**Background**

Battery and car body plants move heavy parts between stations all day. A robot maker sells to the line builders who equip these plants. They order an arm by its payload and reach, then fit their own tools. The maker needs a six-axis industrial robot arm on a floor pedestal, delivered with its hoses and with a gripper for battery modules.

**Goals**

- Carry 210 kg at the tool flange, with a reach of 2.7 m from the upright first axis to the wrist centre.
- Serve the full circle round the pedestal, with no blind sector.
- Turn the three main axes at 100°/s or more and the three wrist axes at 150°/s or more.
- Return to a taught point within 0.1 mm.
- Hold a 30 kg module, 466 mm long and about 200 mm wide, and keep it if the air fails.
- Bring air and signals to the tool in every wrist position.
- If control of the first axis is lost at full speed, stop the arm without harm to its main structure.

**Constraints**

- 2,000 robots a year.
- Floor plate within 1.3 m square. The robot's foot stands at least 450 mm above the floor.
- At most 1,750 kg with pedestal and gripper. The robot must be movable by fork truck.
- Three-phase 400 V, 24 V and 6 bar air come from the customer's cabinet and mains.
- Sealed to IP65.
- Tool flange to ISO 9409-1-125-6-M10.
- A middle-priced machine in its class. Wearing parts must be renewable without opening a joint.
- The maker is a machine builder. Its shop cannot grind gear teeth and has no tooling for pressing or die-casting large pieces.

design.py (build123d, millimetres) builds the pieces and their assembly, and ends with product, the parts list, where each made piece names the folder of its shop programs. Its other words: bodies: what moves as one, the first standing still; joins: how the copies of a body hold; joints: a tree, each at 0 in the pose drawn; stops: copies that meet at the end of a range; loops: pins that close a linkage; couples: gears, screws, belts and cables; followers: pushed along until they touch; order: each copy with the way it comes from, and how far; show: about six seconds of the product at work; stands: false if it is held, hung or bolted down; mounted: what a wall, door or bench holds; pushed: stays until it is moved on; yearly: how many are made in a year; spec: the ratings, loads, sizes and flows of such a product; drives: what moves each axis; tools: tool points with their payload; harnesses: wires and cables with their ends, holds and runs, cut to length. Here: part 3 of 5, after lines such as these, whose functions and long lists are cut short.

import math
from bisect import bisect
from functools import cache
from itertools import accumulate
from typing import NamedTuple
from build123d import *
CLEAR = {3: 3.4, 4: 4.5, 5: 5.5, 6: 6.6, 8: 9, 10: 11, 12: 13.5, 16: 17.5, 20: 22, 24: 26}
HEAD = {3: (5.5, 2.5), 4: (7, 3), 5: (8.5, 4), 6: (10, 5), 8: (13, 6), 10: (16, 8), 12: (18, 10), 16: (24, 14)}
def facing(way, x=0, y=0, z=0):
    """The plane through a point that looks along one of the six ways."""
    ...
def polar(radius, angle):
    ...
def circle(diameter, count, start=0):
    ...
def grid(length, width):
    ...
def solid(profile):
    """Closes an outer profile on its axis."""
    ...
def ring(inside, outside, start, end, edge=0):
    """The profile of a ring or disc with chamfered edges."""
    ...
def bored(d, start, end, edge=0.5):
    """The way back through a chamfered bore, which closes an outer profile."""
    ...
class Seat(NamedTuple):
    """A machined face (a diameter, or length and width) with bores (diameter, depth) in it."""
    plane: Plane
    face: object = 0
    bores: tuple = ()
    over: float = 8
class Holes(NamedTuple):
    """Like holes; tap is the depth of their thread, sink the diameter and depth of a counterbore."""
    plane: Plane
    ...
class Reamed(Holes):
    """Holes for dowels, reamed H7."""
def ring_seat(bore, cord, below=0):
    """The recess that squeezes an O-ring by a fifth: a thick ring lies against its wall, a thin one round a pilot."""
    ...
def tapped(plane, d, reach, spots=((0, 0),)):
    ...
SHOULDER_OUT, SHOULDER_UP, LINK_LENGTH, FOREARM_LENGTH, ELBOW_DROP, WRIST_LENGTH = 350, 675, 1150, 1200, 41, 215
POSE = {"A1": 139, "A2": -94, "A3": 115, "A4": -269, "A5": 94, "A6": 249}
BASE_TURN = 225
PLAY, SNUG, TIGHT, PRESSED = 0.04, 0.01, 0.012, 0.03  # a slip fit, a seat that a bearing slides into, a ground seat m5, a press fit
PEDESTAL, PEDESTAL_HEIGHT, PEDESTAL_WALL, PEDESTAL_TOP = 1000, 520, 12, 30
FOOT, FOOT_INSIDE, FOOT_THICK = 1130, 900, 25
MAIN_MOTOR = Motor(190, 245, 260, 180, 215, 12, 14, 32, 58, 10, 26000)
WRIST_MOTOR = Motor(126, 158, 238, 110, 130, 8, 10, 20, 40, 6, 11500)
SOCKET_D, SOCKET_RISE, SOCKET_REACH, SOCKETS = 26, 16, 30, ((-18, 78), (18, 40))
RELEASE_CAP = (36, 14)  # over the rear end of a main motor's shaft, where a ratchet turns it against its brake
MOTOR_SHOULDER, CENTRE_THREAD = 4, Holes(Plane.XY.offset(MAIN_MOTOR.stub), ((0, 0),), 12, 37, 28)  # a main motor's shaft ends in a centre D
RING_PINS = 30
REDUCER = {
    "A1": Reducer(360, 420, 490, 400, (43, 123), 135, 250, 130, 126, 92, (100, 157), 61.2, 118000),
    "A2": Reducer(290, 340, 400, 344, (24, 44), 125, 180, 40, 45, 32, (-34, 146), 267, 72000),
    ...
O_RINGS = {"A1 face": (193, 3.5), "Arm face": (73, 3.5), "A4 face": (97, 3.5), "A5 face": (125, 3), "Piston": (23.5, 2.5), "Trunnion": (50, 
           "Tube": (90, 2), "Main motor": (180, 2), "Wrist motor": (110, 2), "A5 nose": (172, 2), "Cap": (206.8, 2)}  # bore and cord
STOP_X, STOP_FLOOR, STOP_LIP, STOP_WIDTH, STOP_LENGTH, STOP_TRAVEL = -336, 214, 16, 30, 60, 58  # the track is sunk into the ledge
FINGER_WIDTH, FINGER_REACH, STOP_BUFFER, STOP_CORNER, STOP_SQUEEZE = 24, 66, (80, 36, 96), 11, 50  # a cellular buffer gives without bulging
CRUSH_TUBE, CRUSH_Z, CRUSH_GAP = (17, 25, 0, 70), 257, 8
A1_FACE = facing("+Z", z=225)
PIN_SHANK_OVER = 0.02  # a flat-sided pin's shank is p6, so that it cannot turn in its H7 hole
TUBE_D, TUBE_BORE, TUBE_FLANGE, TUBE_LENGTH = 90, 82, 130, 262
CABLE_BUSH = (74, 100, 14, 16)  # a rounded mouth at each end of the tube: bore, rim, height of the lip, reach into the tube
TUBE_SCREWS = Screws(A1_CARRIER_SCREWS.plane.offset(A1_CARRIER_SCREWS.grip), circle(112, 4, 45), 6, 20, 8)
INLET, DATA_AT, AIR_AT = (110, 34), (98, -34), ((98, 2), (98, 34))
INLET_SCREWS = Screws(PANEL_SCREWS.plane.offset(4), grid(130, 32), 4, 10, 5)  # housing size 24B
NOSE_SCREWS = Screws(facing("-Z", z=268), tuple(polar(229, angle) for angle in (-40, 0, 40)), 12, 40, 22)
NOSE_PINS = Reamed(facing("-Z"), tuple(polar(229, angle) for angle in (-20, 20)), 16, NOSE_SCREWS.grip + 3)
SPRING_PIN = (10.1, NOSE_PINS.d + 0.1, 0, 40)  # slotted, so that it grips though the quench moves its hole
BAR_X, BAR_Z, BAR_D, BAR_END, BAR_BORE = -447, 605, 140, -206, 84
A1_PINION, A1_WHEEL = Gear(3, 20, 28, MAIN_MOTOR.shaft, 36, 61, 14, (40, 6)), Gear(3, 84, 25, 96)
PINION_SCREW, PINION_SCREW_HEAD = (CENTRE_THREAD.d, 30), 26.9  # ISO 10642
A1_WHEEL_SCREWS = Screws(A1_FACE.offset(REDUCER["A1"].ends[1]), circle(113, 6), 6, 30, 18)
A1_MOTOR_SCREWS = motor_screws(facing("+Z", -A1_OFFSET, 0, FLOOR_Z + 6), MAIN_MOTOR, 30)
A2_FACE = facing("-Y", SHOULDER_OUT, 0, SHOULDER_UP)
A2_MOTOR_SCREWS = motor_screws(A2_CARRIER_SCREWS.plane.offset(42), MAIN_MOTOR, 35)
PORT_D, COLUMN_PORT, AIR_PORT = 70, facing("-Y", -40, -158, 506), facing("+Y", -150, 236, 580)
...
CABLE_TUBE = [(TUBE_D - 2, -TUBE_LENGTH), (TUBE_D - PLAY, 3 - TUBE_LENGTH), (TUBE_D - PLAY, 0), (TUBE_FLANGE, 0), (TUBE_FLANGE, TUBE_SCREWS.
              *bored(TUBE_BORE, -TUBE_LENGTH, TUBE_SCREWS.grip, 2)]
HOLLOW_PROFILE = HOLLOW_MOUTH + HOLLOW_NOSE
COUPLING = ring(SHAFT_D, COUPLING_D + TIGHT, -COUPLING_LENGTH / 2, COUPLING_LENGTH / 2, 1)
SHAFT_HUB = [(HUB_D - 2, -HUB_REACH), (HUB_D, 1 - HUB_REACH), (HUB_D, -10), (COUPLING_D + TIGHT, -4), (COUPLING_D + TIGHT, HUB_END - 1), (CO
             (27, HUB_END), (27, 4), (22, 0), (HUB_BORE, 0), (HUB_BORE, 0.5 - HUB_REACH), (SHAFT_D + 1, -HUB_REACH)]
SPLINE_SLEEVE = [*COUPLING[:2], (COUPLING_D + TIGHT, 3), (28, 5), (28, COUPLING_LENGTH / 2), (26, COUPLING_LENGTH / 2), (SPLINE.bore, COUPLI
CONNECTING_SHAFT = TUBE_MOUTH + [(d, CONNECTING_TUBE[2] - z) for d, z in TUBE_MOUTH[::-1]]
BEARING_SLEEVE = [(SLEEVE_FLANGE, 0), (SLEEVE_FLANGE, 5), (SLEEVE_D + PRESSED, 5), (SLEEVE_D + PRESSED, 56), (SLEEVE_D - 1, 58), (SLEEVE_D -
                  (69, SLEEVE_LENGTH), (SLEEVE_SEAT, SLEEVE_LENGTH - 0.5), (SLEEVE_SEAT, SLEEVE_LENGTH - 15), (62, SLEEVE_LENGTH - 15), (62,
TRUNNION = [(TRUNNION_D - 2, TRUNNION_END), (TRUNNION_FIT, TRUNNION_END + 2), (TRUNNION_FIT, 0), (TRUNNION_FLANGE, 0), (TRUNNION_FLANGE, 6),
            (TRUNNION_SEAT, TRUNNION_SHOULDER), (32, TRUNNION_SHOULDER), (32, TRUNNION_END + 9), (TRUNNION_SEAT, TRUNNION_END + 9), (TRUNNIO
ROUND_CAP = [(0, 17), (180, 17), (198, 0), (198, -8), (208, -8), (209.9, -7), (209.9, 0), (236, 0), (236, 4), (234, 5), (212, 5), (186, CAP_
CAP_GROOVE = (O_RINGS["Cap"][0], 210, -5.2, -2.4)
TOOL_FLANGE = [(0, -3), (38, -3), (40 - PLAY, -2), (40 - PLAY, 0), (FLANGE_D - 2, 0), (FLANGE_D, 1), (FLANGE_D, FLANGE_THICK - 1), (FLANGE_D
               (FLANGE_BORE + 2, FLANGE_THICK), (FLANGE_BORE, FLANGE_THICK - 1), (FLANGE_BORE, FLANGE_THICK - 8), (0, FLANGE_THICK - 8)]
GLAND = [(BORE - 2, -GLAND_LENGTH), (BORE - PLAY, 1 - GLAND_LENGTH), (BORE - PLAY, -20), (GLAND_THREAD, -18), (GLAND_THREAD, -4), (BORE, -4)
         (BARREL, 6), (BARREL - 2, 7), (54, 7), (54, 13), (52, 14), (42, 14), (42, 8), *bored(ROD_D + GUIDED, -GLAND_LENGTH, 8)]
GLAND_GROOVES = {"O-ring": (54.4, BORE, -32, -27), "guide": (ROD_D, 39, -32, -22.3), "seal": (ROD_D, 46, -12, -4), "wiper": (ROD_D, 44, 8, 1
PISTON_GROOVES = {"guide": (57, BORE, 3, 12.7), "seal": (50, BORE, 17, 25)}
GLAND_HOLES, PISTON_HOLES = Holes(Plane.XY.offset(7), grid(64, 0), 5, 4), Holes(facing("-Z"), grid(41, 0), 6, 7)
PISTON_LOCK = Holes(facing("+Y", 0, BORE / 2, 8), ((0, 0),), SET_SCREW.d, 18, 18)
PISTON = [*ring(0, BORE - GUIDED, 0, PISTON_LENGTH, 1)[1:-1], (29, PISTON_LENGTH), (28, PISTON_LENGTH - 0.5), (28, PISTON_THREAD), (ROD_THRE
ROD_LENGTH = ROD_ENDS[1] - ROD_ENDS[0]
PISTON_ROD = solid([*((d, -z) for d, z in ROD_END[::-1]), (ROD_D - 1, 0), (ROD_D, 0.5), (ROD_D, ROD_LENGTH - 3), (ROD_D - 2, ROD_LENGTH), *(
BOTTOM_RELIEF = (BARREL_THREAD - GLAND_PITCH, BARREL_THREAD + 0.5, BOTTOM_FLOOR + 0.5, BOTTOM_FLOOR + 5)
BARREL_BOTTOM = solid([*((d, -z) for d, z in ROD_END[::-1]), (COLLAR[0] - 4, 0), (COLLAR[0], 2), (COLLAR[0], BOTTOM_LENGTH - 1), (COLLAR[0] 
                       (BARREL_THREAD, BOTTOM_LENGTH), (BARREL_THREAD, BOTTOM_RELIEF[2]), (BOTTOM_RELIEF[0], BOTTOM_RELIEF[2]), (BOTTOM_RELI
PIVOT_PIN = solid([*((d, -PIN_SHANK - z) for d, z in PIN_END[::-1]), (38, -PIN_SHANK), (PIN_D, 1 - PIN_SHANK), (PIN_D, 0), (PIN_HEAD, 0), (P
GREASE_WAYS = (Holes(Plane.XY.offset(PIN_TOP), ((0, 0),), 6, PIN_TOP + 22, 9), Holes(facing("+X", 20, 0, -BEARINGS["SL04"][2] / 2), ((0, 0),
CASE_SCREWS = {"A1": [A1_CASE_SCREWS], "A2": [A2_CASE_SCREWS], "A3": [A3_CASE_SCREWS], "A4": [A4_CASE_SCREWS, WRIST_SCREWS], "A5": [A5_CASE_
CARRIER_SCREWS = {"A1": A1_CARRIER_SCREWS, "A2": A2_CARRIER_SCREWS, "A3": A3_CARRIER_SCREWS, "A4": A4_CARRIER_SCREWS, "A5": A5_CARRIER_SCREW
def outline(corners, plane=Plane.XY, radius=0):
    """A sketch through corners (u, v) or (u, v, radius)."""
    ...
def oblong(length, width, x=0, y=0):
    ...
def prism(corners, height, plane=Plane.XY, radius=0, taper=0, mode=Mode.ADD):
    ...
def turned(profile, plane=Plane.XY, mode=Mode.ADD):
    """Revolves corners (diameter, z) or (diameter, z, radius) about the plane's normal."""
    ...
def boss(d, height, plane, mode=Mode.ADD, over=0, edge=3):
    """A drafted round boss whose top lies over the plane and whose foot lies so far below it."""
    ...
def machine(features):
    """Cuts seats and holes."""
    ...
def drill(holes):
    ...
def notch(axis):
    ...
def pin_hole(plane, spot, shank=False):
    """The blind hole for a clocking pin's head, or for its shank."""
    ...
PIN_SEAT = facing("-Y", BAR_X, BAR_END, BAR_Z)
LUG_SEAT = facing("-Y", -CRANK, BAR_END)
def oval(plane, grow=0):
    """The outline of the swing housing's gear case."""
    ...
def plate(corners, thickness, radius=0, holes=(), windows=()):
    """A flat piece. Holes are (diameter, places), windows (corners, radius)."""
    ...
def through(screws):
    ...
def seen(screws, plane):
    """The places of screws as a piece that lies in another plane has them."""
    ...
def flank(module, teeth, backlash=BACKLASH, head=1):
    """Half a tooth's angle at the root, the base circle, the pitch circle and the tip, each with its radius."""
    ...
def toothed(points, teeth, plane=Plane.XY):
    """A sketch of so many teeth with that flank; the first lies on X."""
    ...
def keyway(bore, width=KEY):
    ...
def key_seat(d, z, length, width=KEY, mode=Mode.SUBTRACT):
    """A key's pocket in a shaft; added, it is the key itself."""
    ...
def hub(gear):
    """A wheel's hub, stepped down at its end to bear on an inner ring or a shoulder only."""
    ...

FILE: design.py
def keyed_shaft(length, keys, rounds, grooves=()):
    corners = [(d, min(max(z, 1), length - 1)) for d, *ends in rounds for z in ends]
    with BuildPart() as shaft:
        turned(solid([(SHAFT_D - 2, 0), *corners, (SHAFT_D - 2, length)]))
        for groove in grooves:
            turned(ring(*groove), mode=Mode.SUBTRACT)
        for z, key in keys:
            key_seat(SHAFT_D, z, key)
    return shaft.part


def make_connecting_shaft():
    return round_piece(CONNECTING_SHAFT)


def inner_spline():
    return toothed(flank(SPLINE.module, SPLINE.teeth, 0, 1.25), SPLINE.teeth)


def make_spline_sleeve():
    with BuildPart() as sleeve:
        turned(SPLINE_SLEEVE)
        extrude(inner_spline(), COUPLING_LENGTH, both=True, mode=Mode.SUBTRACT)
    return sleeve.part


def make_centre_shaft():
    return keyed_shaft(*CENTRE_SHAFT, [CENTRE_GROOVE])


def make_cross_shaft():
    return keyed_shaft(*CROSS_SHAFT)


def make_hollow_shaft():
    _, keys = HOLLOW_SHAFT
    with BuildPart() as shaft:
        turned(HOLLOW_PROFILE)
        turned(ring(CIRCLIP_GROOVE[0], 50, *CIRCLIP_GROOVE[1:]), mode=Mode.SUBTRACT)
        turned(ring(*SNAP_GROOVE), mode=Mode.SUBTRACT)
        for z, key in keys:
            key_seat(BIG_BEVEL.bore, z, key)
    return shaft.part


def make_coupling():
    with BuildPart() as coupling:
        turned(COUPLING)
        keyway(SHAFT_D)
        drill(SET_SCREW)
    return coupling.part


def make_shaft_hub():
    with BuildPart() as part:
        turned(SHAFT_HUB)
        keyway(SHAFT_D)
    return part.part


def round_piece(profile, cuts=(), grooves=()):
    with BuildPart() as part:
        turned(profile)
        for groove in grooves:
            turned(ring(*groove), mode=Mode.SUBTRACT)
        machine(cuts)
    return part.part


def make_cable_tube():
    return round_piece(CABLE_TUBE, [TUBE_SCREWS.cleared()])


HOUSING_LENGTH, GEAR_DEPTH = A4_CASE_SCREWS.plane.origin.X - HOUSING_BACK, GEAR_FLOOR - HOUSING_BACK
WRIST_HOUSING = [(WRIST_D - 2, 0), (WRIST_D, 1), (WRIST_D, 62), (WRIST_D - 3, 64), (WRIST_D - 3, HOUSING_LENGTH - 1), (WRIST_D - 5, HOUSING_LENGTH),
                 (REDUCER["A4"].body + 2, HOUSING_LENGTH), (REDUCER["A4"].body, HOUSING_LENGTH - 1), (REDUCER["A4"].body, 75), (60, 75), (60, GEAR_DEPTH),
                 (WHEEL_BORE, GEAR_DEPTH), (WHEEL_BORE, 1), (WHEEL_BORE + 2, 0)]
HOUSING_PLUGS = (facing("+Y", 0, WRIST_D / 2 - 1, 30), facing("-Y", 0, 3 - WRIST_D / 2, 83))
WRIST_HOUSING_CUTS = (
    *(Seat(facing("-Z", y=y), 0, ((56, GEAR_DEPTH), (BEARINGS["6002"][1] + SNUG, GEAR_DEPTH + 9 + PINION_FLOAT), (24, GEAR_DEPTH + 10))) for y in (-SHAFT_OFFSET, SHAFT_OFFSET)),
    Holes(Plane.XY.offset(HOUSING_LENGTH), WRIST_SCREWS.spots, CLEAR[10], HOUSING_LENGTH),
    A4_CASE_SCREWS.tapped(Plane.XY.offset(HOUSING_LENGTH)),
    PLATE_SCREWS.tapped(facing("-Z")),
    pin_hole(facing("-Z"), HOUSING_PIN),
    *(cut for plane, wall in zip(HOUSING_PLUGS, (12, 22)) for cut in (Seat(plane, 26), Holes(plane, ((0, 0),), 14, wall, wall))),
)


def make_wrist_housing():
    return round_piece(WRIST_HOUSING, WRIST_HOUSING_CUTS)


PLATE_THICK = HOUSING_BACK - PLATE_BACK
PLATE_TOP, PLATE_RING = PLATE_THICK + PLATE_BOSS, ring_seat(*O_RINGS["Wrist motor"])
MOTOR_PLATE = [(WHEEL_BORE - 2, -3), (WHEEL_BORE - PLAY, -2), (WHEEL_BORE - PLAY, 0), (WRIST_D - 2, 0), (WRIST_D, 1), (WRIST_D, PLATE_THICK - 1), (WRIST_D - 2, PLATE_THICK),
               (FOREARM_BORE - 4 * PLAY, PLATE_THICK), (FOREARM_BORE - 4 * PLAY, PLATE_THICK + 4.5), (FOREARM_BORE - 1, PLATE_THICK + 5), (WRIST_MOTOR.corner, PLATE_THICK + 5),
               (WRIST_MOTOR.corner, PLATE_TOP), (PLATE_RING[0], PLATE_TOP), (PLATE_RING[0], PLATE_TOP - PLATE_RING[1]), (WRIST_MOTOR.pilot, PLATE_TOP - PLATE_RING[1]),
               (WRIST_MOTOR.pilot, PLATE_TOP - 5), (96, PLATE_TOP - 5), (96, -3)]
MOTOR_PLATE_CUTS = (
    *(Seat(facing("+Z", 0, y, PLATE_THICK + 5), 40, ((30, 7),), PLATE_BOSS) for y in (-SHAFT_OFFSET, SHAFT_OFFSET)),
    *(Seat(facing("-Z", y=y), 50, ((BEARINGS["6904"][1] + SNUG, 9), (32, 10), (24, 19))) for y in (-SHAFT_OFFSET, SHAFT_OFFSET)),
    Holes(facing("-Z"), WRIST_SCREWS.spots, CLEAR[10], PLATE_THICK),
    Holes(facing("-Z"), PLATE_SCREWS.spots, CLEAR[PLATE_SCREWS.d], PLATE_SCREWS.grip),
    pin_hole(facing("-Z"), HOUSING_PIN, shank=True),
    pin_hole(Plane.XY.offset(PLATE_THICK), FOREARM_PIN, shank=True),
    A6_MOTOR_SCREWS.tapped(Plane.XY.offset(PLATE_TOP)),
)


def make_motor_plate():
    return round_piece(MOTOR_PLATE, MOTOR_PLATE_CUTS)


def make_bearing_sleeve():
    return round_piece(BEARING_SLEEVE)


def make_trunnion():
    return round_piece(TRUNNION, [TRUNNION_SCREWS[0].cleared()])


CAP_CUTS = (CAP_SCREWS.cleared(), Holes(PLUGS["cap"][0], ((0, 0),), 14, 15, 15))


def make_round_cap():
    return round_piece(ROUND_CAP, CAP_CUTS, [CAP_GROOVE])


OVAL_CUTS = (Seat(facing("-Z", 33), (290, 200)), OVAL_SCREWS.cleared(sink=OVAL_THICK - OVAL_SCREWS.grip))


@cache
def oval_skin():
    with BuildPart() as skin:
        loft([oval(Plane.XY.offset(z), grow) for z, grow in ((-3, 1), (OVAL_THICK - 4, 0), (OVAL_THICK - 1, -1.5), (OVAL_THICK, -4))], ruled=True)
    return skin.part


def make_oval_cover():
    with BuildPart() as cover:
        add(oval_skin())
        machine(OVAL_CUTS)
    return cover.part


FLANGE_FRONT = Plane.XY.offset(FLANGE_THICK)
FLANGE_CUTS = (FLANGE_SCREWS.cleared(sink=FLANGE_THICK - FLANGE_SCREWS.grip), Holes(FLANGE_FRONT, TOOL_SCREWS.spots, 10, FLANGE_THICK, FLANGE_THICK),
               Reamed(FLANGE_FRONT, (*FLANGE_PIN_AT, CARRIER_PIN["A6"]), FLANGE_PIN, FLANGE_THICK))


def make_tool_flange():
    with BuildPart() as flange:
        turned(TOOL_FLANGE)
        machine(FLANGE_CUTS)
        notch("A6")
    return flange.part


def make_zeroing_cartridge():
    return round_piece(CARTRIDGE)


def make_gauge_pin():
    return round_piece(GAUGE_PIN, grooves=[GAUGE_CLIP])


# ---------------------------------------------------------------- counterbalance

BARREL_LENGTH = BARREL_ENDS[1] - BARREL_ENDS[0]
BARREL_PORTS = tuple(Holes(facing(way, s * OIL_GROOVE[0] / 2, 0, PORT_AT - BARREL_ENDS[0]), ((0, 0),), PORT, 12) for way, s in (("+X", 1), ("-X", -1)))
BARREL_GROOVE = (OIL_GROOVE[0], COLLAR[0], *(x - BARREL_ENDS[0] for x in OIL_GROOVE[1:]))
COLLAR_START, COLLAR_END = (x - BARREL_ENDS[0] for x in COLLAR[1:])
BARREL_RELIEF = (BARREL_THREAD - 3, BARREL, BARREL_THREAD_LENGTH, BARREL_THREAD_LENGTH + 4)
BARREL_PROFILE = [(BORE, 0), (BARREL_THREAD - 3, 0), (BARREL_THREAD, 1.5), (BARREL_THREAD, BARREL_RELIEF[3]), (BARREL, BARREL_RELIEF[3]),
                  (BARREL, COLLAR_START - 3), (COLLAR[0], COLLAR_START), (COLLAR[0], COLLAR_END), (BARREL, COLLAR_END + 3), (BARREL, BARREL_LENGTH),
                  (GLAND_THREAD, BARREL_LENGTH), (GLAND_THREAD, BARREL_LENGTH - 22), (BORE, BARREL_LENGTH - 26)]


def make_barrel():
    return round_piece(BARREL_PROFILE, BARREL_PORTS, [BARREL_GROOVE, BARREL_RELIEF])


def make_barrel_bottom():
    return round_piece(BARREL_BOTTOM, [BREATHER, BREATHER_WAY], [BOTTOM_RELIEF])


def make_gland():
    return round_piece(GLAND, [GLAND_HOLES], GLAND_GROOVES.values())


def make_piston():
    return round_piece(PISTON, [PISTON_HOLES, PISTON_LOCK], PISTON_GROOVES.values())


FLATS_AT = ROD_LENGTH - ROD_FLATS[1]


def make_piston_rod():
    across, width = ROD_FLATS
    with BuildPart() as rod:
        turned(PISTON_ROD)
        with Locations(Plane.XY.offset(FLATS_AT)), Locations(*grid(across + 10, 0)):
            Box(10, ROD_D, width, mode=Mode.SUBTRACT)
    return rod.part


def make_pivot_pin():
    with BuildPart() as pin:
        turned(PIVOT_PIN)
        Box(2 * PIN_HEAD, PIN_FLATS, 400, mode=Mode.INTERSECT)
        machine(GREASE_WAYS)
    return pin.part


EYE_BORE = Seat(Plane.XY.offset(EYE_WIDTH), 0, ((BEARINGS["SL04"][1] - PRESSED, EYE_WIDTH + 0.5),))
ROD_EYE_THREAD, REAR_EYE_THREAD = (Holes(facing("+X", tail, 0, EYE_WIDTH / 2), ((0, 0),), ROD_THREAD, 35, 31) for _, tail, _ in (ROD_EYE, REAR_EYE))
ROD_EYE_LOCK = Holes(facing("+Y", 68, BORE / 2, EYE_WIDTH / 2), ((0, 0),), SET_SCREW.d, 18, 18)
REAR_EYE_LOCK = Holes(facing("+Y", 63, 40, EYE_WIDTH / 2), ((0, 0),), SET_SCREW.d, 28, 28)


@cache
def eye_blank(d, tail, half, spare=0):
    end, narrow = tail + spare, half - EYE_FLARE * spare / tail
    with BuildPart() as eye:
        turned(ring(0, d, 0, EYE_WIDTH))
        prism([(0, -half - EYE_FLARE), (end, -narrow), (end, narrow), (0, half + EYE_FLARE)], EYE_WIDTH)
    return eye.part


def make_rear_eye():
    with BuildPart() as eye:
        add(eye_blank(*REAR_EYE))
        machine([EYE_BORE, REAR_EYE_THREAD, REAR_EYE_LOCK])
    return eye.part


def make_rod_eye():
    with BuildPart() as eye:
        add(eye_blank(*ROD_EYE))
        machine([EYE_BORE, ROD_EYE_THREAD, ROD_EYE_LOCK])
    return eye.part


# Each port has a spot face for a bonded seal, to ISO 9974-1
MANIFOLD_ENDS = tuple(facing(way, s * (MANIFOLD[0] / 2 - 2), 0, MANIFOLD[2] / 2) for way, s in (("+X", 1), ("-X", -1)))
GAUGE_PORT = facing("-Y", 84, 2 - MANIFOLD[2] / 2, MANIFOLD[2] / 2)
ACCUMULATOR_PORTS = tuple(facing("-Z", side * ACCUMULATOR_OFFSET, 0, 1) for side in (1, -1))
MANIFOLD_CUTS = (
    Seat(facing("-Z"), 0, ((COLLAR[0] + 0.2, MANIFOLD[2] + 0.5),)),
    *(cut for port in (*MANIFOLD_ENDS, GAUGE_PORT) for cut in (Seat(port, 28), Holes(port, ((0, 0),), 14, 20, 14))),
    *(cut for port in ACCUMULATOR_PORTS for cut in (Seat(port, 36), Holes(port, ((0, 0),), 18, 21, 16))),
)
GALLERIES = tuple(Holes(end, ((0, 0),), GALLERY, (MANIFOLD[0] - COLLAR[0]) / 2) for end in MANIFOLD_ENDS)


@cache
def manifold_blank():
    length, d, width = MANIFOLD
    with BuildPart() as blank:
        turned(ring(0, d, 0, width))
        prism(oblong(length, width), width, radius=4)
    return blank.part


def make_manifold():
    with BuildPart() as manifold:
        add(manifold_blank())
        machine([*MANIFOLD_CUTS, *GALLERIES])
    return manifold.part


# ---------------------------------------------------------------- gripper

ADAPTER_THREADS = Holes(Plane.XY.offset(ADAPTER_LENGTH), GRIPPER_SCREWS.spots, GRIPPER_SCREWS.d, TOOL_SCREWS.grip, TOOL_SCREWS.grip)
DRIVER_HOLES = Holes(ADAPTER_THREADS.plane, TOOL_SCREWS.spots, HEAD[TOOL_SCREWS.d][0] + 1, TOOL_SCREWS.grip)
ADAPTER_PIN_HOLE = Holes(facing("-Z"), FLANGE_PIN_AT, FLANGE_PIN + 0.05, 12)
END_PLATE_THREADS = tapped(facing("-Y", 0, BED_TOP, END_PLATE / 2), BED_SCREWS.d, BED_SCREWS.length - BED, grid(BED_SPAN, 0))
BED_PLANE = facing("-Y", 0, BED_TOP, HOOD[2] / 2)
END_PLATE_HOLES = (CLEAR[WEB_SCREWS[1].d], seen(WEB_SCREWS[1], Plane.XY))
WEB_PLANE = facing("+X", WEB_X - WEB[2] / 2, BED_TOP + WEB[1] / 2, HOOD[2] / 2)
WEB_THREADS = tuple(s._replace(spots=[spot for spot in s.spots if spot[0] > 0]).tapped(Plane(WEB_PLANE.location.inverse() * s.plane.location)) for s in WEB_SCREWS)
LEDGE_HOLES = LEDGE_SCREWS.cleared(sink=LEDGE[2] - LEDGE_SCREWS.grip)
JAW_STOP_THREADS = Holes(Plane.XY.offset(JAW_STOP[2]), JAW_STOP_HOLES, JAW_STOP_SCREWS.d, JAW_STOP[2], JAW_STOP[2])
JAW_STOP_SECTION = [(side * (JAW_STOP[0] / 2 - lead), z) for side in (1, -1) for lead, z in ((0, 0), (0, JAW_STOP[2] - 6), (3, JAW_STOP[2]))[::side]]  # its bevels lead the work in
BED_THREADS = tuple(tapped(facing(way, s * INNER / 2, 0, BED / 2), 5, 10, tuple((v, 0) for _, v in HOOD_SCREWS[0].spots)) for way, s in (("+X", 1), ("-X", -1)))


def make_union_rotor():
    return round_piece(ADAPTER, [TOOL_SCREWS.cleared(), DRIVER_HOLES, ADAPTER_THREADS, ADAPTER_PIN_HOLE], ADAPTER_WAIST)


def make_union_stator():
    (_, start, end), (d, reach) = UNION_RING, UNION_PIN
    with BuildPart() as stator:
        turned(ring(UNION_CORE + PLAY, *UNION_RING, 1))
        prism(oblong(*UNION_BLOCK), end - start, Plane.XY.offset(start).rotated((0, 0, UNION_BLOCK_ANGLE)), 3)
        turned(ring(0, d, UNION_CORE / 2 + 5, reach, 1), facing("+X", z=UNION_MIDDLE))
    return stator.part


def make_union_stay():
    return plate(UNION_STAY, STAY_SCREWS.grip, 2, [through(STAY_SCREWS)])


def make_end_plate():
    top = HOOD[1] / 2 - HOOD_SHEET
    corners = [(-INNER / 2, BED_TOP), (INNER / 2, BED_TOP), (INNER / 2, top, 6), (-INNER / 2, top, 6)]
    with BuildPart() as end:
        add(plate(corners, END_PLATE, 0, [through(GRIPPER_SCREWS), END_PLATE_HOLES, (50, [(0, 0)])]))
        drill(END_PLATE_THREADS)
    return end.part


def make_gripper_bed():
    holes = [through(BED_SCREWS), through(WEB_SCREWS[0]), *((screws.d, seen(screws, BED_PLANE)) for screws in (HAND_SCREWS, *HAND_CLAMPS))]
    with BuildPart() as bed:
        add(plate(oblong(INNER, HOOD[2]), BED, 0, holes))
        machine(BED_THREADS)
    return bed.part


def make_gripper_web():
    length, height, thickness = WEB
    with BuildPart() as web:
        add(plate(oblong(height, length), thickness, windows=[(oblong(height - 70, 160, 5, (k - 1.5) * 200), 50) for k in range(4)]))
        machine(WEB_THREADS)
    return web.part

def make_gripper_hood():
    (width, height, length), t = HOOD, HOOD_SHEET
    x, y = width / 2, height / 2
    with BuildPart() as hood:
        prism([(x, -y), (x, y, 2.5 * t), (-x, y, 2.5 * t), (-x, -y), (t - x, -y), (t - x, y - t, 1.5 * t), (x - t, y - t, 1.5 * t), (x - t, -y)], length)
        machine(screws.cleared(screws.plane) for screws in HOOD_SCREWS)
        prism(oblong(*HOOD_SLOT), width, Plane((x, 0, 0), x_dir=(0, 0, 1), z_dir=(-1, 0, 0)), 2, mode=Mode.SUBTRACT)
    return hood.part


def make_jaw():
    (length, height, thickness), top = JAW, -JAW_DROP
    corners = [(-50, 22), (-50, top), (-length / 2, top), (-length / 2, top - height), (length / 2, top - height), (length / 2, top), (50, top), (50, 22)]
    return plate(corners, thickness, 8, [through(JAW_SCREWS), (CLEAR[JAW_STOP_SCREWS.d], seen(JAW_STOP_SCREWS, Plane.XY)), (LEDGE_SCREWS.d, seen(LEDGE_SCREWS, Plane.XY))])


def make_jaw_stop():
    with BuildPart() as stop:
        prism(JAW_STOP_SECTION, JAW_STOP[1], facing("-Y", y=JAW_STOP[1] / 2))
        drill(JAW_STOP_THREADS)
    return stop.part


def make_jaw_ledge():
    with BuildPart() as ledge:
        prism(oblong(*LEDGE[:2]), LEDGE[2])
        drill(LEDGE_HOLES)
    return ledge.part


# ---------------------------------------------------------------- bought parts


def hexagon(across, z, height, mode=Mode.ADD):
    prism(circle(across / math.cos(math.pi / 6), 6), height, Plane.XY.offset(z), mode=mode)


def shank(d, length):
    return [(d - 1.2, -length), (d, 0.6 - length), (d, 0)]


@cache
def make_screw(d, length):
    with BuildPart() as screw:
        if d in HEAD:
            head, socket = HEAD[d]
            turned(solid([*shank(d, length), (head, 0), (head, 0.9 * d), (head - 0.2 * d, d)]))
            hexagon(socket, 0.45 * d, d, Mode.SUBTRACT)
        else:
            turned(solid(shank(d, length)))
            hexagon(1.5 * d, 0, 0.625 * d)
    return screw.part


def make_pinion_screw():
    (d, length), head = PINION_SCREW, PINION_SCREW_HEAD
    with BuildPart() as screw:
        turned(solid([*shank(d, length)[:2], (d, (d - head) / 2), (head, 0)]))
        hexagon(8, -4.5, 5, Mode.SUBTRACT)
    return screw.part


def make_set_screw():
    with BuildPart() as screw:
        turned(solid(shank(SET_SCREW.d, SET_SCREW.d)))
        hexagon(3, -2.3, 3, Mode.SUBTRACT)
    return screw.part


def make_floor_anchor():
    with BuildPart() as anchor:
        turned(solid([(20, -FOOT_THICK), (20, 0), (44, 0), (44, 5), (20, 5), (20, 30), (17, 32)]))
        hexagon(30, 5, 18)
    return anchor.part


def motor_room(motor):
    """The stator's diameter, and where the windings end."""
    return motor.square - 22, 100 - motor.length


def make_motor_housing(motor):
    half, notch = motor.square / 2 - 3, motor.circle / 2 * math.sqrt(0.5) - motor.screw
    body = [(*(Rot(0, 0, 90 * k) * Pos(x, y)).position,)[:2] + (r,) for k in range(4) for x, y, r in ((half, notch, 3), (notch, notch, 8), (notch, half, 3))]
    d, end = motor_room(motor)
    with BuildPart() as housing:
        prism(oblong(motor.square, motor.square), motor.flange, facing("-Z"))
        turned(ring(0, motor.corner, -motor.flange, 0), mode=Mode.INTERSECT)
        prism(body, motor.length - 12 - motor.flange, facing("-Z", z=-motor.flange))
        turned(solid([(0.62 * motor.square, -motor.length, 4), (0.66 * motor.square, 12 - motor.length)]))
        if motor == MAIN_MOTOR:
            boss(*RELEASE_CAP, facing("-Z", z=-motor.length - RELEASE_CAP[1]))
        turned(solid([(motor.pilot - PLAY, 0), (motor.pilot - PLAY, 3), (motor.pilot - 2, 4)]))
        with Locations(facing("-Z", z=12 - motor.length)), PolarLocations(0.37 * motor.square, 4, 45):
            Cylinder(0.03 * motor.square, 0.06 * motor.square)
        for seam in (-32, end + 14, end - 42):
            turned(ring(motor.square - 8, 2 * motor.square, seam, seam + 2), mode=Mode.SUBTRACT)
        drill(Holes(Plane.XY, circle(motor.circle, 4, 45), CLEAR[motor.screw], motor.flange))
        seat, journal = 2 * motor.shaft + 8, motor.shaft + 5.2
        room = [(journal, 5), (journal, -6), (seat, -6), (seat, -22), (d, -22), (d, end - 40), (seat, end - 40),
                (seat, end - 57), (seat - 6, end - 57), (seat - 6, end - 60), (seat, end - 60), (seat, end - 88)]
        turned(solid(room), mode=Mode.SUBTRACT)
    return housing.part


def make_motor_stator(motor):
    d, end = motor_room(motor)
    gap = round(0.58 * d) + 2
    return round_piece([(gap + 6, -24), (d - 10, -24, 4), (d - 10, -38), (d, -38), (d, end + 14), (d - 10, end + 14), (d - 10, end, 4), (gap + 6, end),
                        (gap + 6, end + 14), (gap, end + 14), (gap, -38), (gap + 6, -38)])


def make_motor_rotor(motor):
    (d, end), journal = motor_room(motor), motor.shaft + 5
    magnets, collar = round(0.58 * d), journal + 6
    with BuildPart() as rotor:
        turned(solid([(journal, end - 84), (journal, end - 40.9), (collar, end - 40.9), (collar, end + 14), (magnets, end + 14), (magnets, -38), (collar, -38),
                      (collar, -22.1), (journal, -22.1), (journal, MOTOR_SHOULDER), (motor.shaft, MOTOR_SHOULDER), (motor.shaft, motor.stub - 1), (motor.shaft - 2, motor.stub)]))
        key_seat(motor.shaft, 0.65 * motor.stub, 0.6 * motor.stub, motor.key, Mode.ADD)
        if motor == MAIN_MOTOR:
            drill(CENTRE_THREAD)
    return rotor.part


def make_motor_bearing(motor):
    return round_piece(ring(motor.shaft + 5.04, 2 * motor.shaft + 8, -16, 0, 0.5))


def make_motor_brake(motor):
    d, end = motor_room(motor)
    return round_piece(ring(motor.shaft + 12, d, end - 40, end - 6), grooves=[(d - 20, d, end - 16, end - 11)])


def make_motor_resolver(motor):
    _, end = motor_room(motor)
    return round_piece(ring(motor.shaft + 6, 2 * motor.shaft + 8, end - 84, end - 60, 1))


def make_motor_socket():
    with BuildPart() as socket:
        turned(solid([(SOCKET_D + 2, 0), (SOCKET_D + 2, SOCKET_RISE + 14, 6)]))
        turned(ring(0, SOCKET_D - 3, 0, SOCKET_REACH), facing("+X", z=SOCKET_RISE))
        turned(ring(16, 19, SOCKET_REACH - 12, SOCKET_REACH), facing("+X", z=SOCKET_RISE), Mode.SUBTRACT)
    return socket.part


def layers(unit):
    """Where a reducer's case begins, where its discs begin and end, its bearings' outside and width, and its pin circle."""
    race = unit.carrier + round(0.55 * (unit.body - unit.carrier))
    return 10 if unit.length > 100 else 6, round(0.38 * unit.length), round(0.8 * unit.length), race, round(0.16 * unit.length), (race + unit.carrier) / 2 + 2


def pillars(unit, z, height, grow, mode):
    inner, outer = max(unit.stem / 2 + 9, 0.27 * unit.carrier), 0.44 * unit.carrier
    for angle in (60, 180, 300):
        corners = [polar(inner - grow, angle - 16 - grow), polar(outer + grow, angle - 26 - grow), polar(outer + grow + 1, angle), polar(outer + grow, angle + 26 + grow), polar(inner - grow, angle + 16 + grow)]
        prism(corners, height, Plane.XY.offset(z), mode=mode)


def crank_d(unit):
    return round(unit.carrier / 12)


def first_stage(unit):
    """Where the spur gears behind a reducer begin and end."""
    return unit.length + 2, unit.length + 2 + round(unit.length / 10)


def input_collar(unit, play=0):
    return ring(0, unit.stem + 8 + 2 * play, 0.9 * unit.length - 2 - play, 0.9 * unit.length + 2 + play)


def make_reducer_case(axis):
    unit = REDUCER[axis]
    (start, low, high, race, _, pins), (front, back) = layers(unit), unit.flange
    with BuildPart() as case:
        turned([(race, start), (unit.nose - 2, start), (unit.nose - PLAY, start + 1), (unit.nose - PLAY, front), (unit.rim - 2, front), (unit.rim, front + 1), (unit.rim, back - 1),
                (unit.rim - 2, back), (unit.body - PLAY, back), (unit.body - PLAY, unit.length - 1), (unit.body - 2, unit.length), (race, unit.length), (race, high),
                (pins, high), (pins, low), (race, low)])
        turned(ring(unit.body - 4, unit.body, back + 3, back + 6.5), mode=Mode.SUBTRACT)
        with Locations(Plane.XY.offset((low + high) / 2)), PolarLocations(pins / 2, RING_PINS, 3):
            Cylinder(unit.carrier / 70, high - low - 1)
        for screws in CASE_SCREWS[axis]:
            drill(Holes(Plane.XY.offset(back), screws.spots, CLEAR[screws.d], back - front))
        if axis in ("A2", "A5"):
            # three spokes carry the input's far end
            under, top, wall = first_stage(unit)[1] + 3, unit.ends[1], unit.body - 4
            turned(ring(wall - 8, wall, unit.length, top))
            for angle in (30, 150, 270):
                prism(oblong(wall / 2 - 2, 16, wall / 4 - 1), top - under, Plane.XY.offset(under).rotated((0, 0, angle)))
            turned(ring(0, unit.stem + 20, under, top))
            turned(ring(0, unit.stem + 0.2, under, top), mode=Mode.SUBTRACT)
        if axis == "A1":
            with Locations(Plane.XY.offset(front)), PolarLocations(unit.rim / 2, len(screws.spots), 10):
                Box(68, 36, 2 * (back - front - screws.grip), mode=Mode.SUBTRACT)
            machine([NOSE_SCREWS.tapped(facing("-Z", z=front)), NOSE_PINS._replace(plane=facing("-Z", z=front), depth=21)])
        if axis == "A4":
            notch(axis)
    return case.part


def carrier_holes(axis):
    screws = CARRIER_SCREWS[axis]
    threads, floor = screws.tapped(facing("-Z")), layers(REDUCER[axis])[1] - 2
    return screws.cleared() if axis == "A5" else threads._replace(depth=min(threads.depth, floor))


def make_reducer_carrier(axis):
    unit = REDUCER[axis]
    _, low, high, *_ = layers(unit)
    with BuildPart() as carrier:
        bore = unit.stem + 0.1
        turned([(bore, low), (bore, 4), (unit.stem + 20, 4), (unit.stem + 20, 0), (unit.carrier - 2, 0), (unit.carrier - PLAY, 1), (unit.carrier - PLAY, low)])
        turned(ring(bore, unit.carrier - PLAY, high, unit.length))
        pillars(unit, low, high - low, 0, Mode.ADD)
        drill(Holes(Plane.XY.offset(unit.length), circle(unit.cranks, 3), crank_d(unit), unit.length - low + 4))
        turned(input_collar(unit, 0.05), mode=Mode.SUBTRACT)
        drill(carrier_holes(axis))
        if axis in CARRIER_PIN:
            drill(pin_hole(facing("-Z"), CARRIER_PIN[axis], shank=axis == "A5"))
    return carrier.part


def make_reducer_disc(axis):  # its lobes stand just clear of the pins
    unit = REDUCER[axis]
    _, low, high, _, _, pins = layers(unit)
    tip, depth, step, thickness = pins / 2 - unit.carrier / 70 - 0.3, unit.carrier / 90, 360 / (RING_PINS - 1), (high - low) / 2 - 1
    with BuildPart() as disc:
        with BuildSketch():
            with BuildLine():
                for k in range(RING_PINS - 1):
                    ThreePointArc(polar(tip - depth, k * step), polar(tip, (k + 0.5) * step), polar(tip - depth, (k + 1) * step))
            make_face()
            Circle(unit.stem / 2 + 2, mode=Mode.SUBTRACT)
            with PolarLocations(unit.cranks / 2, 3):
                Circle(0.8 * crank_d(unit), mode=Mode.SUBTRACT)
        extrude(amount=thickness)
        pillars(unit, 0, thickness, 1.5, Mode.SUBTRACT)
    return disc.part


def make_reducer_crank(axis):
    unit = REDUCER[axis]
    (_, low, high, *_), d, gear = layers(unit), crank_d(unit), unit.cranks - unit.gear - 0.4
    start, end = first_stage(unit)
    return round_piece(solid([(d, low - 4), (d, low), (1.6 * d, low), (1.6 * d, high), (d, high), (d, start), (gear, start), (gear, end)]))


def make_reducer_input(axis):
    unit = REDUCER[axis]
    start, end = unit.ends
    with BuildPart() as shaft:
        turned(ring(0, unit.stem + PRESSED * (axis in ("A4", "A6")), start, end, 0.5))
        turned(ring(0, unit.gear, *first_stage(unit)))
        turned(input_collar(unit))
        if axis == "A1":
            turned(ring(0, A1_WHEEL.bore - PLAY, end, end + 5))
            drill(A1_WHEEL_SCREWS.tapped(Plane.XY.offset(end)))
        if axis == "A5":
            turned(solid([(BIG_BEVEL.bore + TIGHT, start - 1), (BIG_BEVEL.bore + TIGHT, -3), (BIG_BEVEL.hub, -3), (BIG_BEVEL.hub, -0.5)]))
        if axis == "A6":
            turned(ring(0, SMALL_BEVEL.hub, first_stage(unit)[1], A6_FACE.origin.X - CROSS_X - SMALL_BEVEL.length - SHIM))
        if axis in ("A2", "A3"):
            mouth = start if axis == "A2" else end - 52
            turned(ring(0, unit.bore, mouth, mouth + 52), mode=Mode.SUBTRACT)
            prism(oblong(10, MAIN_MOTOR.key, unit.bore / 2 - 2), 52, Plane.XY.offset(mouth), mode=Mode.SUBTRACT)
        elif unit.bore:
            turned(ring(0, unit.bore, start - 10, end + 10), mode=Mode.SUBTRACT)
        if axis == "A4":
            key_seat(unit.stem, end - 8, SHORT_KEY, mode=Mode.ADD)
        if axis in INPUT_KEYS:
            key_seat(*INPUT_KEYS[axis], SHORT_KEY)
    return shaft.part


def make_reducer_bearing(axis):
    unit = REDUCER[axis]
    *_, race, width, _ = layers(unit)
    return round_piece(ring(unit.carrier, race, 0, width, 0.5))


def make_shaft_seal(d, outside, width):
    lip = (outside - d) / 4
    return round_piece([(d, 0), (outside, 0), (outside, width), (outside - lip, width), (outside - lip, 0.35 * width), (d + lip, 0.35 * width), (d + lip, width), (d, width)])


def make_reducer_seal(axis):
    start, low, _, race, width, _ = layers(REDUCER[axis])
    lip = REDUCER[axis].carrier - 0.12 * (race - REDUCER[axis].carrier)
    return make_shaft_seal(lip, race, min(low - width - start, 12))


def make_o_ring(bore, cord):
    with BuildPart() as seal:
        Torus((bore + cord) / 2, cord / 2)
    return seal.part


def hatch_line():
    return outline(oblong(*HATCH_RING[:2]), radius=HATCH_RING[2]).wire()


def make_hatch_o_ring():
    line = hatch_line()
    with BuildPart() as seal:
        with BuildSketch(Plane(line @ 0, z_dir=line % 0)):
            Circle(HATCH_CORD / 2)
        sweep(path=line)
    return seal.part


def make_bearing_ring(size, outer):
    bore, outside, width = BEARINGS[size]
    middle, ball = (bore + outside) / 2, round(0.29 * (outside - bore), 1)
    with BuildPart() as part:
        if size == "SL04" and outer:
            turned(ring(middle + 7, outside, 0.5, width - 0.5, 0.3))
            for start, end in ((0.5, 3.9), (width / 2 - 1.9, width / 2 + 1.9), (width - 3.9, width - 0.5)):
                turned(ring(middle + 3, middle + 8, start, end))
        elif size == "SL04":
            turned(ring(bore, middle - 1, 0, width, 0.3))
            turned(ring(middle - 6.8, middle, 4, width - 4), mode=Mode.SUBTRACT)
            with Locations((0, 0, width / 2 - 8.4), (0, 0, width / 2 + 8.4)), PolarLocations(middle / 2, 22):
                Cylinder(3.48, 12.8)
            # grease comes in through a groove and a hole in the inner ring
            turned(ring(0, bore + 2, width / 2 - 2, width / 2 + 2), mode=Mode.SUBTRACT)
            drill(Holes(facing("+X", middle / 2, 0, width / 2), ((0, 0),), 3, 10))
        elif outer:
            turned(ring(middle + 0.6 * ball, outside, 0, width, 0.3))
            with Locations((0, 0, width / 2)):
                Torus(middle / 2, ball / 2 + 0.03, mode=Mode.SUBTRACT)
        else:
            turned(ring(bore, middle - 0.6 * ball, 0, width, 0.3))
            with Locations((0, 0, width / 2)), PolarLocations(middle / 2, round(1.8 * middle / ball)):
                Sphere(ball / 2)
    return part.part


def make_needle_bearing_cup():
    with BuildPart() as cup:
        Cylinder(NEEDLE_BEARING_OD / 2, NEEDLE_BEARING_L)
        fillet(cup.edges().filter_by(GeomType.CIRCLE), 0.8 * NEEDLE_BEARING_WALL)  # drawn and rolled over
        Cylinder(NEEDLE_BEARING_OD / 2 - NEEDLE_BEARING_WALL, NEEDLE_BEARING_L - 2 * NEEDLE_BEARING_WALL, mode=Mode.SUBTRACT)
        Cylinder(NEEDLE_BEARING_BORE / 2 + 0.2 * NEEDLE_BEARING_NEEDLE, NEEDLE_BEARING_L, mode=Mode.SUBTRACT)  # the lips keep the cage in
    return Pos(0, 0, NEEDLE_BEARING_L / 2) * cup.part


def make_needle_bearing_needles():
    middle, room = (NEEDLE_BEARING_BORE + NEEDLE_BEARING_NEEDLE) / 2, NEEDLE_BEARING_L - 2 * NEEDLE_BEARING_WALL
    with BuildPart() as needles:
        Cylinder(middle + 0.25 * NEEDLE_BEARING_NEEDLE, room - 0.2)  # the cage
        Cylinder(middle - 0.2 * NEEDLE_BEARING_NEEDLE, room, mode=Mode.SUBTRACT)
        with PolarLocations(middle, NEEDLE_BEARING_N):
            Cylinder(NEEDLE_BEARING_NEEDLE / 2 - 0.01, room - 0.4 * NEEDLE_BEARING_NEEDLE - 0.6)
    return Pos(0, 0, NEEDLE_BEARING_L / 2) * needles.part


def make_bevel_gear(gear):
    """A mitre gear with its apex at the origin."""
    pitch, slant = gear.module * gear.teeth / 2, math.sqrt(0.5)
    toe, root, tip = 1 - gear.width * slant / pitch, pitch - 1.4 * gear.module * slant, pitch + 1.2 * gear.module * slant
    spread = [(r * slant / (2 * pitch - r * slant), angle / slant) for r, angle in flank(gear.module, gear.teeth / slant)]
    back = 2 * pitch - root
    with BuildPart() as bevel:
        turned([(gear.bore, toe * back), (2 * toe * root, toe * back), (2 * toe * tip, toe * (2 * pitch - tip)), (2 * tip, 2 * pitch - tip), (2 * root, back),
                (gear.hub + gear.step, back), *hub(gear)[1:], (gear.bore, gear.length)])
        ends = [toothed([(r * z, angle) for r, angle in spread], gear.teeth, Plane.XY.offset(z)).face().outer_wire() for z in (10, gear.length + 1)]
        add(Solid.make_loft(ends, ruled=True), mode=Mode.INTERSECT)
        keyway(gear.bore)
    return bevel.part


def make_key(length):
    with BuildPart() as key:
        key_seat(0, 0, length, mode=Mode.ADD)
    return key.part


def make_circlip(inside, outside, start, end):
    with BuildPart() as clip:
        turned(ring(inside, outside, start, end))
        prism(oblong(outside, 5, outside / 2), end, mode=Mode.SUBTRACT)
    return clip.part


def make_shim(d):
    return round_piece(ring(d + 0.1, SHIMS[d], 0, SHIM))


def make_dowel(d, length):
    return round_piece(ring(0, d + TIGHT, 0, length, 0.5))


def make_spring_pin():
    _, d, _, length = SPRING_PIN
    with BuildPart() as pin:
        turned(ring(*SPRING_PIN, 1))
        prism(oblong(d, 1, d / 2), length, mode=Mode.SUBTRACT)
    return pin.part


def make_flat_sided_pin(d, length, head, land):
    """Its lands look along Y."""
    with BuildPart() as pin:
        turned(solid([(d - 1, 0), (d + PIN_SHANK_OVER, 0.5), (d + PIN_SHANK_OVER, length - head), (d - TIGHT, length - head), (d - TIGHT, length - d / 4), (d - 2, length)]))
        for side in (-1, 1):
            corners = [(land / 2, -d / 2), (3 * d / 8, 0), (land / 2, d / 2), (d, d / 2), (d, -d / 2)]
            prism([(side * x, y) for x, y in corners], head, Plane.XY.offset(length - head), mode=Mode.SUBTRACT)
    return pin.part


def make_gauge_spring():
    outside, wire, start, end = GAUGE_SPRING
    with BuildPart() as spring:
        with BuildLine():
            coil = Helix((end - start - wire) / 8, end - start - wire, (outside - wire) / 2, (0, 0, start + wire / 2))
        with BuildSketch(Plane(coil @ 0, z_dir=coil % 0)):
            Circle(wire / 2)
        sweep(is_frenet=True)
    return spring.part


def make_gauge_clip():
    with BuildPart() as clip:
        turned(ring(*GAUGE_CLIP[:2], 0, 0.6))
        prism(oblong(4, 2.7, 2), 1, mode=Mode.SUBTRACT)
    return clip.part


def make_u_cup(groove):
    """Its lips look along Z."""
    inside, outside, start, end = groove
    return make_shaft_seal(inside - 0.8, outside + 0.8, end - start - 1)


def make_guide_band(groove):
    inside, outside, start, end = groove
    with BuildPart() as band:
        turned(ring(inside + PLAY, outside - PLAY, start + 0.1, end - 0.1))
        prism(oblong(outside, 2, outside / 2), end - start, Plane.XY.offset(start), mode=Mode.SUBTRACT)
    return band.part


def make_rod_wiper():
    rod, outside, start, end = GLAND_GROOVES["wiper"]
    return round_piece([(rod + 2, start), (outside + 0.2, start), (outside + 0.2, end), (outside - 2.4, end), (rod + 2, end + 3), (rod - 0.6, end + 3), (rod + 2, end - 1)])


def make_bonded_seal(d):
    return round_piece(ring(d + 0.7, d + 8, 0, BONDED_SEAL))


def make_grease_nipple_nipple():
    lean = math.radians(GREASE_NIPPLE_ANGLE)
    along = (math.sin(lean), 0, math.cos(lean))
    with BuildPart() as nipple:
        Cylinder(GREASE_NIPPLE_D / 2, GREASE_NIPPLE_DEEP, align=(Align.CENTER, Align.CENTER, Align.MAX))
        chamfer(nipple.edges().group_by(Axis.Z)[0], 0.6)
        with BuildSketch():
            RegularPolygon(GREASE_NIPPLE_AF / 2, 6, major_radius=False, rotation=30)  # a flat faces +x
        extrude(amount=GREASE_NIPPLE_BODY)
        with BuildSketch(Plane(origin=(0, 0, GREASE_NIPPLE_Z), x_dir=(along[2], 0, -along[0]), z_dir=(0, -1, 0))):  # half the head
            f = GREASE_NIPPLE_OUT
            Polygon((0, 0), (3, 0), (3, f), (2.45, f + 1.4), (2.45, f + 2.8), (GREASE_NIPPLE_HEAD / 2, f + 3.8), (GREASE_NIPPLE_HEAD / 2, f + 4.9), (1.6, f + 7.5), (0, f + 7.5), align=None)
        revolve(axis=Axis((0, 0, GREASE_NIPPLE_Z), along))
        with Locations(Plane(origin=(0, 0, GREASE_NIPPLE_Z), x_dir=(along[2], 0, -along[0]), z_dir=along).offset(GREASE_NIPPLE_OUT + 7.5)):
            Cylinder(1, 1, mode=Mode.SUBTRACT)
            with Locations((0, 0, -0.9)):
                Sphere(0.9)  # the ball that closes it
        with Locations((0, 0, -GREASE_NIPPLE_DEEP)):
            Cylinder(1.25, GREASE_NIPPLE_DEEP + GREASE_NIPPLE_Z, align=(Align.CENTER, Align.CENTER, Align.MIN), mode=Mode.SUBTRACT)
    return nipple.part


def make_stop_buffer():
    length, width, height = STOP_BUFFER
    with BuildPart() as buffer:
        prism(oblong(width, length), height, radius=STOP_CORNER)
        drill(Holes(facing("+Y", 0, length / 2, CRUSH_Z - STOP_FLOOR), ((0, 0),), CRUSH_TUBE[1] - 0.5, length))
    return buffer.part


def make_oil_plug():
    with BuildPart() as plug:
        turned(solid([*shank(14, 10.5), (18, 0), (18, 1.5), (19, 1.5), (19, 4.5)]))
        hexagon(6, -2.5, 7, Mode.SUBTRACT)
    return plug.part


def make_drain_plug():
    with BuildPart() as plug:
        turned(solid(shank(14, 8)))
        hexagon(7, -4, 5, Mode.SUBTRACT)
    return plug.part


def make_buffer():
    return round_piece(solid([*shank(10, 14), (BUFFER_D, 0), (BUFFER_D - 2, BUFFER_HEIGHT, 6)]))


def make_eye_bolt():
    with BuildPart() as bolt:
        turned(solid([*shank(16, 27), (35, 0), (35, 5), (8, 12)]))
        with Locations(Location((0, 0, 30.5), (0, 90, 0))):
            Torus(24.5, 7)
    return bolt.part


def make_accumulator():
    with BuildPart() as accumulator:
        turned(solid([*shank(18, 14), (34, 0), (34, 32), (ACCUMULATOR_D, 54, 64), (ACCUMULATOR_D, ACCUMULATOR_LENGTH - 34, 64), (30, ACCUMULATOR_LENGTH - 12), (30, ACCUMULATOR_LENGTH)]))
        hexagon(41, 4, 18)
        turned(solid([(GALLERY, -15), (GALLERY, 40), (ACCUMULATOR_D - 18, 62, 56), (ACCUMULATOR_D - 18, ACCUMULATOR_LENGTH - 42, 56), (GALLERY, ACCUMULATOR_LENGTH - 20)]), mode=Mode.SUBTRACT)
    return accumulator.part


def make_gauge():
    return round_piece(solid([*shank(14, 12), (22, 0), (22, 8), (63, 8, 3), (63, 34), (57, 34), (57, 32)]))


def make_hydraulic_fitting():
    with BuildPart() as valve:
        turned(solid([*shank(14, 12), (13, 0), (13, 10)]))
        hexagon(22, 0, 5)
    return valve.part


def make_lock_nut():
    outside, width, slot, depth = LOCK_NUT
    with BuildPart() as nut:
        turned([(BARREL_THREAD, 0), (outside - 7, 0), (outside, 2), (outside, width), (BARREL_THREAD, width)])
        with PolarLocations(outside / 2, 4, 45):
            Box(2 * depth, slot, 2 * width, mode=Mode.SUBTRACT)
    return nut.part


def make_breather():
    with BuildPart() as breather:
        turned(solid([*shank(BREATHER.d, 5), (7, 0), (7, 4), (5, 10)]))
        hexagon(8, 0, 4)
        turned(ring(0, 2, -5, 10), mode=Mode.SUBTRACT)
    return breather.part


def make_cable_entry():  # it opens along its holes
    return plate(oblong(ENTRY[0] + 2, ENTRY[1] + 2), ENTRY[2], 0, [(d, [(x, y)]) for x, y, d in ENTRY_HOLES.values()])


def make_hose_clamp(clamp):
    """The hose runs along X."""
    hose, outside, height, span = clamp
    with BuildPart() as part:
        prism(oblong(CLAMP_WIDTH, span + 16), CLAMP_FOOT, radius=6)
        prism(oblong(CLAMP_WIDTH - 6, 0.7 * outside), height, radius=3)
        turned(ring(0, outside, -CLAMP_WIDTH / 2, CLAMP_WIDTH / 2, 3), facing("+X", z=height))
        turned(solid(bored(hose, -CLAMP_WIDTH / 2, CLAMP_WIDTH / 2, 2)), facing("+X", z=height), Mode.SUBTRACT)
        drill(Holes(Plane.XY.offset(CLAMP_FOOT), grid(0, span), CLEAR[6], CLAMP_FOOT))
    return part.part


def make_hose_gland():
    return round_piece([(PORT_D - 3, -16), (PORT_D + 1, -12), (PORT_D + 1, 0), (PORT_D + 12, 0), (PORT_D + 10, 5), (THIN_CLAMP[0] + 14, 14), *bored(THIN_CLAMP[0], -16, 14, 3)])


def make_conduit_seal():
    return round_piece(ring(*CONDUIT_SEAL, 1))


def make_cable_bush():
    bore, rim, lip, reach = CABLE_BUSH
    return round_piece([(bore, -reach, 2), (TUBE_BORE - 1, -reach), (TUBE_BORE + 0.1, 2 - reach), (TUBE_BORE + 0.1, 0), (rim, 0), (rim, lip, 2), (bore, lip, 10)])


def make_motor_inlet():
    with BuildPart() as inlet:
        prism(oblong(INLET[0] + 30, INLET[1] + 11), INLET_SCREWS.grip, radius=5)
        prism(oblong(*INLET), 42, Plane.XY.offset(-12), 4)
        prism(oblong(INLET[0] - 8, INLET[1] - 8), 16, Plane.XY.offset(14), 2, mode=Mode.SUBTRACT)
        drill(INLET_SCREWS.cleared())
    return inlet.part


def make_bulkhead(d, bore, floor=-12):
    with BuildPart() as bulkhead:
        turned(ring(0, d, -12, 22, 0.6))
        hexagon(d + 6, 0, 6)
        turned(ring(0, bore, floor, 22), mode=Mode.SUBTRACT)
    return bulkhead.part


def make_valve_terminal():
    length, width, height = VALVES
    with BuildPart() as terminal:
        prism(oblong(length, width + 30), VALVE_SCREWS.grip, radius=4)
        prism(oblong(length, width), height - 26, radius=3)
        for k in range(4):
            prism(oblong(length - 12, 19, 0, (k - 1.5) * 22), height, radius=2)
        drill(VALVE_SCREWS.cleared())
    return terminal.part


def make_hand_body():
    with BuildPart() as body:
        prism(oblong(*HAND[:2]), HAND[2], radius=4)
        prism(oblong(70, 36), LOCK_VALVE, facing("-Y", 0, -HAND[1] / 2, HAND[2] / 2), 3)
        drill(Holes(facing("+X", HAND[0] / 2, 0, HAND[2] / 2), grid(30, 0) + grid(90, 0), 20.06, HAND[0]))
        drill(HAND_SCREWS.cleared())
    return body.part


def make_hand_finger():
    with BuildPart() as finger:
        prism(oblong(130, 46), 20, facing("-Z"), 4)
        for x in (-15, 45):
            turned(ring(0, 20, -150, -20), facing("+Z", x))
        drill(JAW_SCREWS.tapped())
    return finger.part



BASE = Pos(0, 0, PEDESTAL_HEIGHT) * Rot(0, 0, BASE_TURN)
COLUMN = BASE * Rot(0, 0, -POSE["A1"])
LINK = COLUMN * Pos(SHOULDER_OUT, 0, SHOULDER_UP) * Rot(0, POSE["A2"] + 90, 0)
FOREARM = LINK * Pos(0, 0, LINK_LENGTH) * Rot(0, POSE["A3"] - 90, 0)
CENTRE = FOREARM * Pos(FOREARM_LENGTH, 0, -ELBOW_DROP)
WRIST = CENTRE * Rot(POSE["A4"], 0, 0)
SWING = WRIST * Rot(0, POSE["A5"], 0)
FLANGE = SWING * Rot(POSE["A6"], 0, 0)


def point(frame, *at):
    return [round(v, 3) for v in (frame * Pos(*at)).position]


def way(frame, *along):
    return [round(v, 6) for v in (frame * Pos(*along)).position - frame.position]


def on(frame, plane, z=0, turn=0):
    """A place on a plane of a link, lifted off it and turned about its normal."""
    return frame * plane.location * Pos(0, 0, z) * Rot(0, 0, turn)


def clocking(face, spot, side=1):
    """The place of a pin whose head stands out of a face, or with side -1 out of its back; its lands look along its circle."""
    _, length, head, _ = CLOCKING_PIN
    return face * Plane((*spot, side * (head - length)), x_dir=(*spot, 0), z_dir=(0, 0, side)).location


FLIP, ALONG, BACK = Rot(180, 0, 0), facing("+X"), facing("-X")
TOOL, UNION = on(FLANGE, TOOL_SCREWS.plane), on(SWING, TOOL_SCREWS.plane)
GRIPPER = TOOL * Pos(0, 0, ADAPTER_LENGTH)
HAND_PLACE = on(GRIPPER, HAND_SCREWS.plane)
FINGERS = [HAND_PLACE * Rot(0, 0, turn) * facing("+X", JAW_SPAN / 2, 0, HAND[2] / 2).location * Rot(0, 0, 180) for turn in (0, 180)]
SIDES = [Rot(0, 0, 90 * k) for k in range(4)]

FRONT_PIVOT = (COLUMN.inverse() * LINK * Pos(-CRANK, 0, 0)).position - Vector(BAR_X, 0, BAR_Z)
CYLINDER = COLUMN * Pos(BAR_X, BALANCER_Y, BAR_Z) * Rot(0, -math.degrees(math.atan2(FRONT_PIVOT.Z, FRONT_PIVOT.X)), 0)
ROD = CYLINDER * Pos(FRONT_PIVOT.length, 0, 0)
MANIFOLD_PLACE = on(CYLINDER, ALONG, MANIFOLD_AT - MANIFOLD[2] / 2, 90)
BARREL_PLACE, BOTTOM_PLACE = on(CYLINDER, ALONG, BARREL_ENDS[0], 90), on(CYLINDER, ALONG, BOTTOM_AT, 90)
GLAND_PLACE, PISTON_PLACE = on(CYLINDER, ALONG, BARREL_ENDS[1]), on(ROD, ALONG, ROD_ENDS[0] - PISTON_LENGTH)
ROD_EYE_PLACE, REAR_EYE_PLACE = on(ROD, facing("-Y"), -EYE_WIDTH / 2, 180), on(CYLINDER, facing("-Y"), -EYE_WIDTH / 2)
FITTINGS = {"Pressure gauge": GAUGE_PORT, "Filling valve": MANIFOLD_ENDS[0], "Bursting plug": MANIFOLD_ENDS[1]}
PIVOTS = [on(COLUMN, PIN_SEAT), on(LINK, LUG_SEAT)]
HOUSING, CAP = on(CENTRE, ALONG, HOUSING_BACK), on(SWING, CAP_SCREWS.plane)

# Each reducer's carrier, case and input: the body that it belongs to, and its place
GEARING = {
    "A1": (("base", on(BASE, A1_FACE)), ("column", on(COLUMN, A1_FACE)), ("A1 input", on(COLUMN, A1_FACE))),
    "A2": (("column", on(COLUMN, A2_FACE)), ("link arm", on(LINK, facing("-Y"))), ("A2 rotor", on(COLUMN, A2_FACE))),
    "A3": (("link arm", on(LINK * Pos(0, 0, LINK_LENGTH), A3_FACE)), ("forearm", on(FOREARM, A3_FACE)), ("A3 rotor", on(FOREARM, A3_FACE))),
    "A4": (("wrist", on(WRIST, A4_FACE)), ("forearm", on(CENTRE, A4_FACE)), ("A4 input", on(CENTRE, A4_FACE))),
    "A5": (("wrist", on(WRIST, A5_FACE)), ("swing", on(SWING, A5_FACE)), ("A5 input", on(WRIST, A5_FACE, 0, 180 / BIG_BEVEL.teeth))),
    "A6": (("flange", on(FLANGE, A6_FACE)), ("swing", on(SWING, A6_FACE)), ("A6 input", on(SWING, A6_FACE, 0, -POSE["A5"]))),
}
# Each motor's body, link, screws, the way its sockets stand and the way they point, and its rotor's turn
MOTORS = {
    "A1": ("column", COLUMN, A1_MOTOR_SCREWS, "+Y", "+X", 180 / A1_PINION.teeth),
    "A2": ("column", COLUMN, A2_MOTOR_SCREWS, "-Z", "-X", 0),
    "A3": ("forearm", FOREARM, A3_MOTOR_SCREWS, "-X", "-Z", 0),
    "A4": ("forearm", FOREARM, A4_MOTOR_SCREWS, "+Y", "+X", 90),
    "A5": ("forearm", FOREARM, A5_MOTOR_SCREWS, "+Y", "-Z", -90 - (POSE["A4"] - 90) * A5_WHEEL.teeth / WRIST_PINION.teeth),
    "A6": ("forearm", CENTRE, A6_MOTOR_SCREWS, "+Y", "-X", POSE["A4"]),
}
MAIN, SMALL = ("A1", "A2", "A3"), ("A4", "A5", "A6")
SHAFT_LINES = [on(CENTRE * Pos(0, 0, side * SHAFT_OFFSET), ALONG, 0, MOTORS[axis][-1]) for side, axis in ((1, "A4"), (-1, "A5"))]
CROSS_LINES = [on(WRIST, facing("-Y"), 0, 180 / SMALL_BEVEL.teeth), on(SWING, facing("-Y", CROSS_X), 0, -POSE["A5"] - 180 / SMALL_BEVEL.teeth)]
COUPLING_PLACE = on(WRIST, ALONG, HOLLOW_END - 2 - COUPLING_LENGTH / 2) * FLIP
# Each mitre gear's apex and body
BIG_MITRES = [(on(WRIST, BACK), "hollow shaft"), (GEARING["A5"][2][1] * Pos(0, 0, -A5_FACE.origin.Y), "A5 input")]
SMALL_MITRES = [(on(WRIST, BACK), "A6 rotor"), *((line, f"cross shaft {k}") for k, line in enumerate(CROSS_LINES, 1)),
                (GEARING["A6"][2][1] * Pos(0, 0, A6_FACE.origin.X - CROSS_X) * FLIP, "A6 input")]
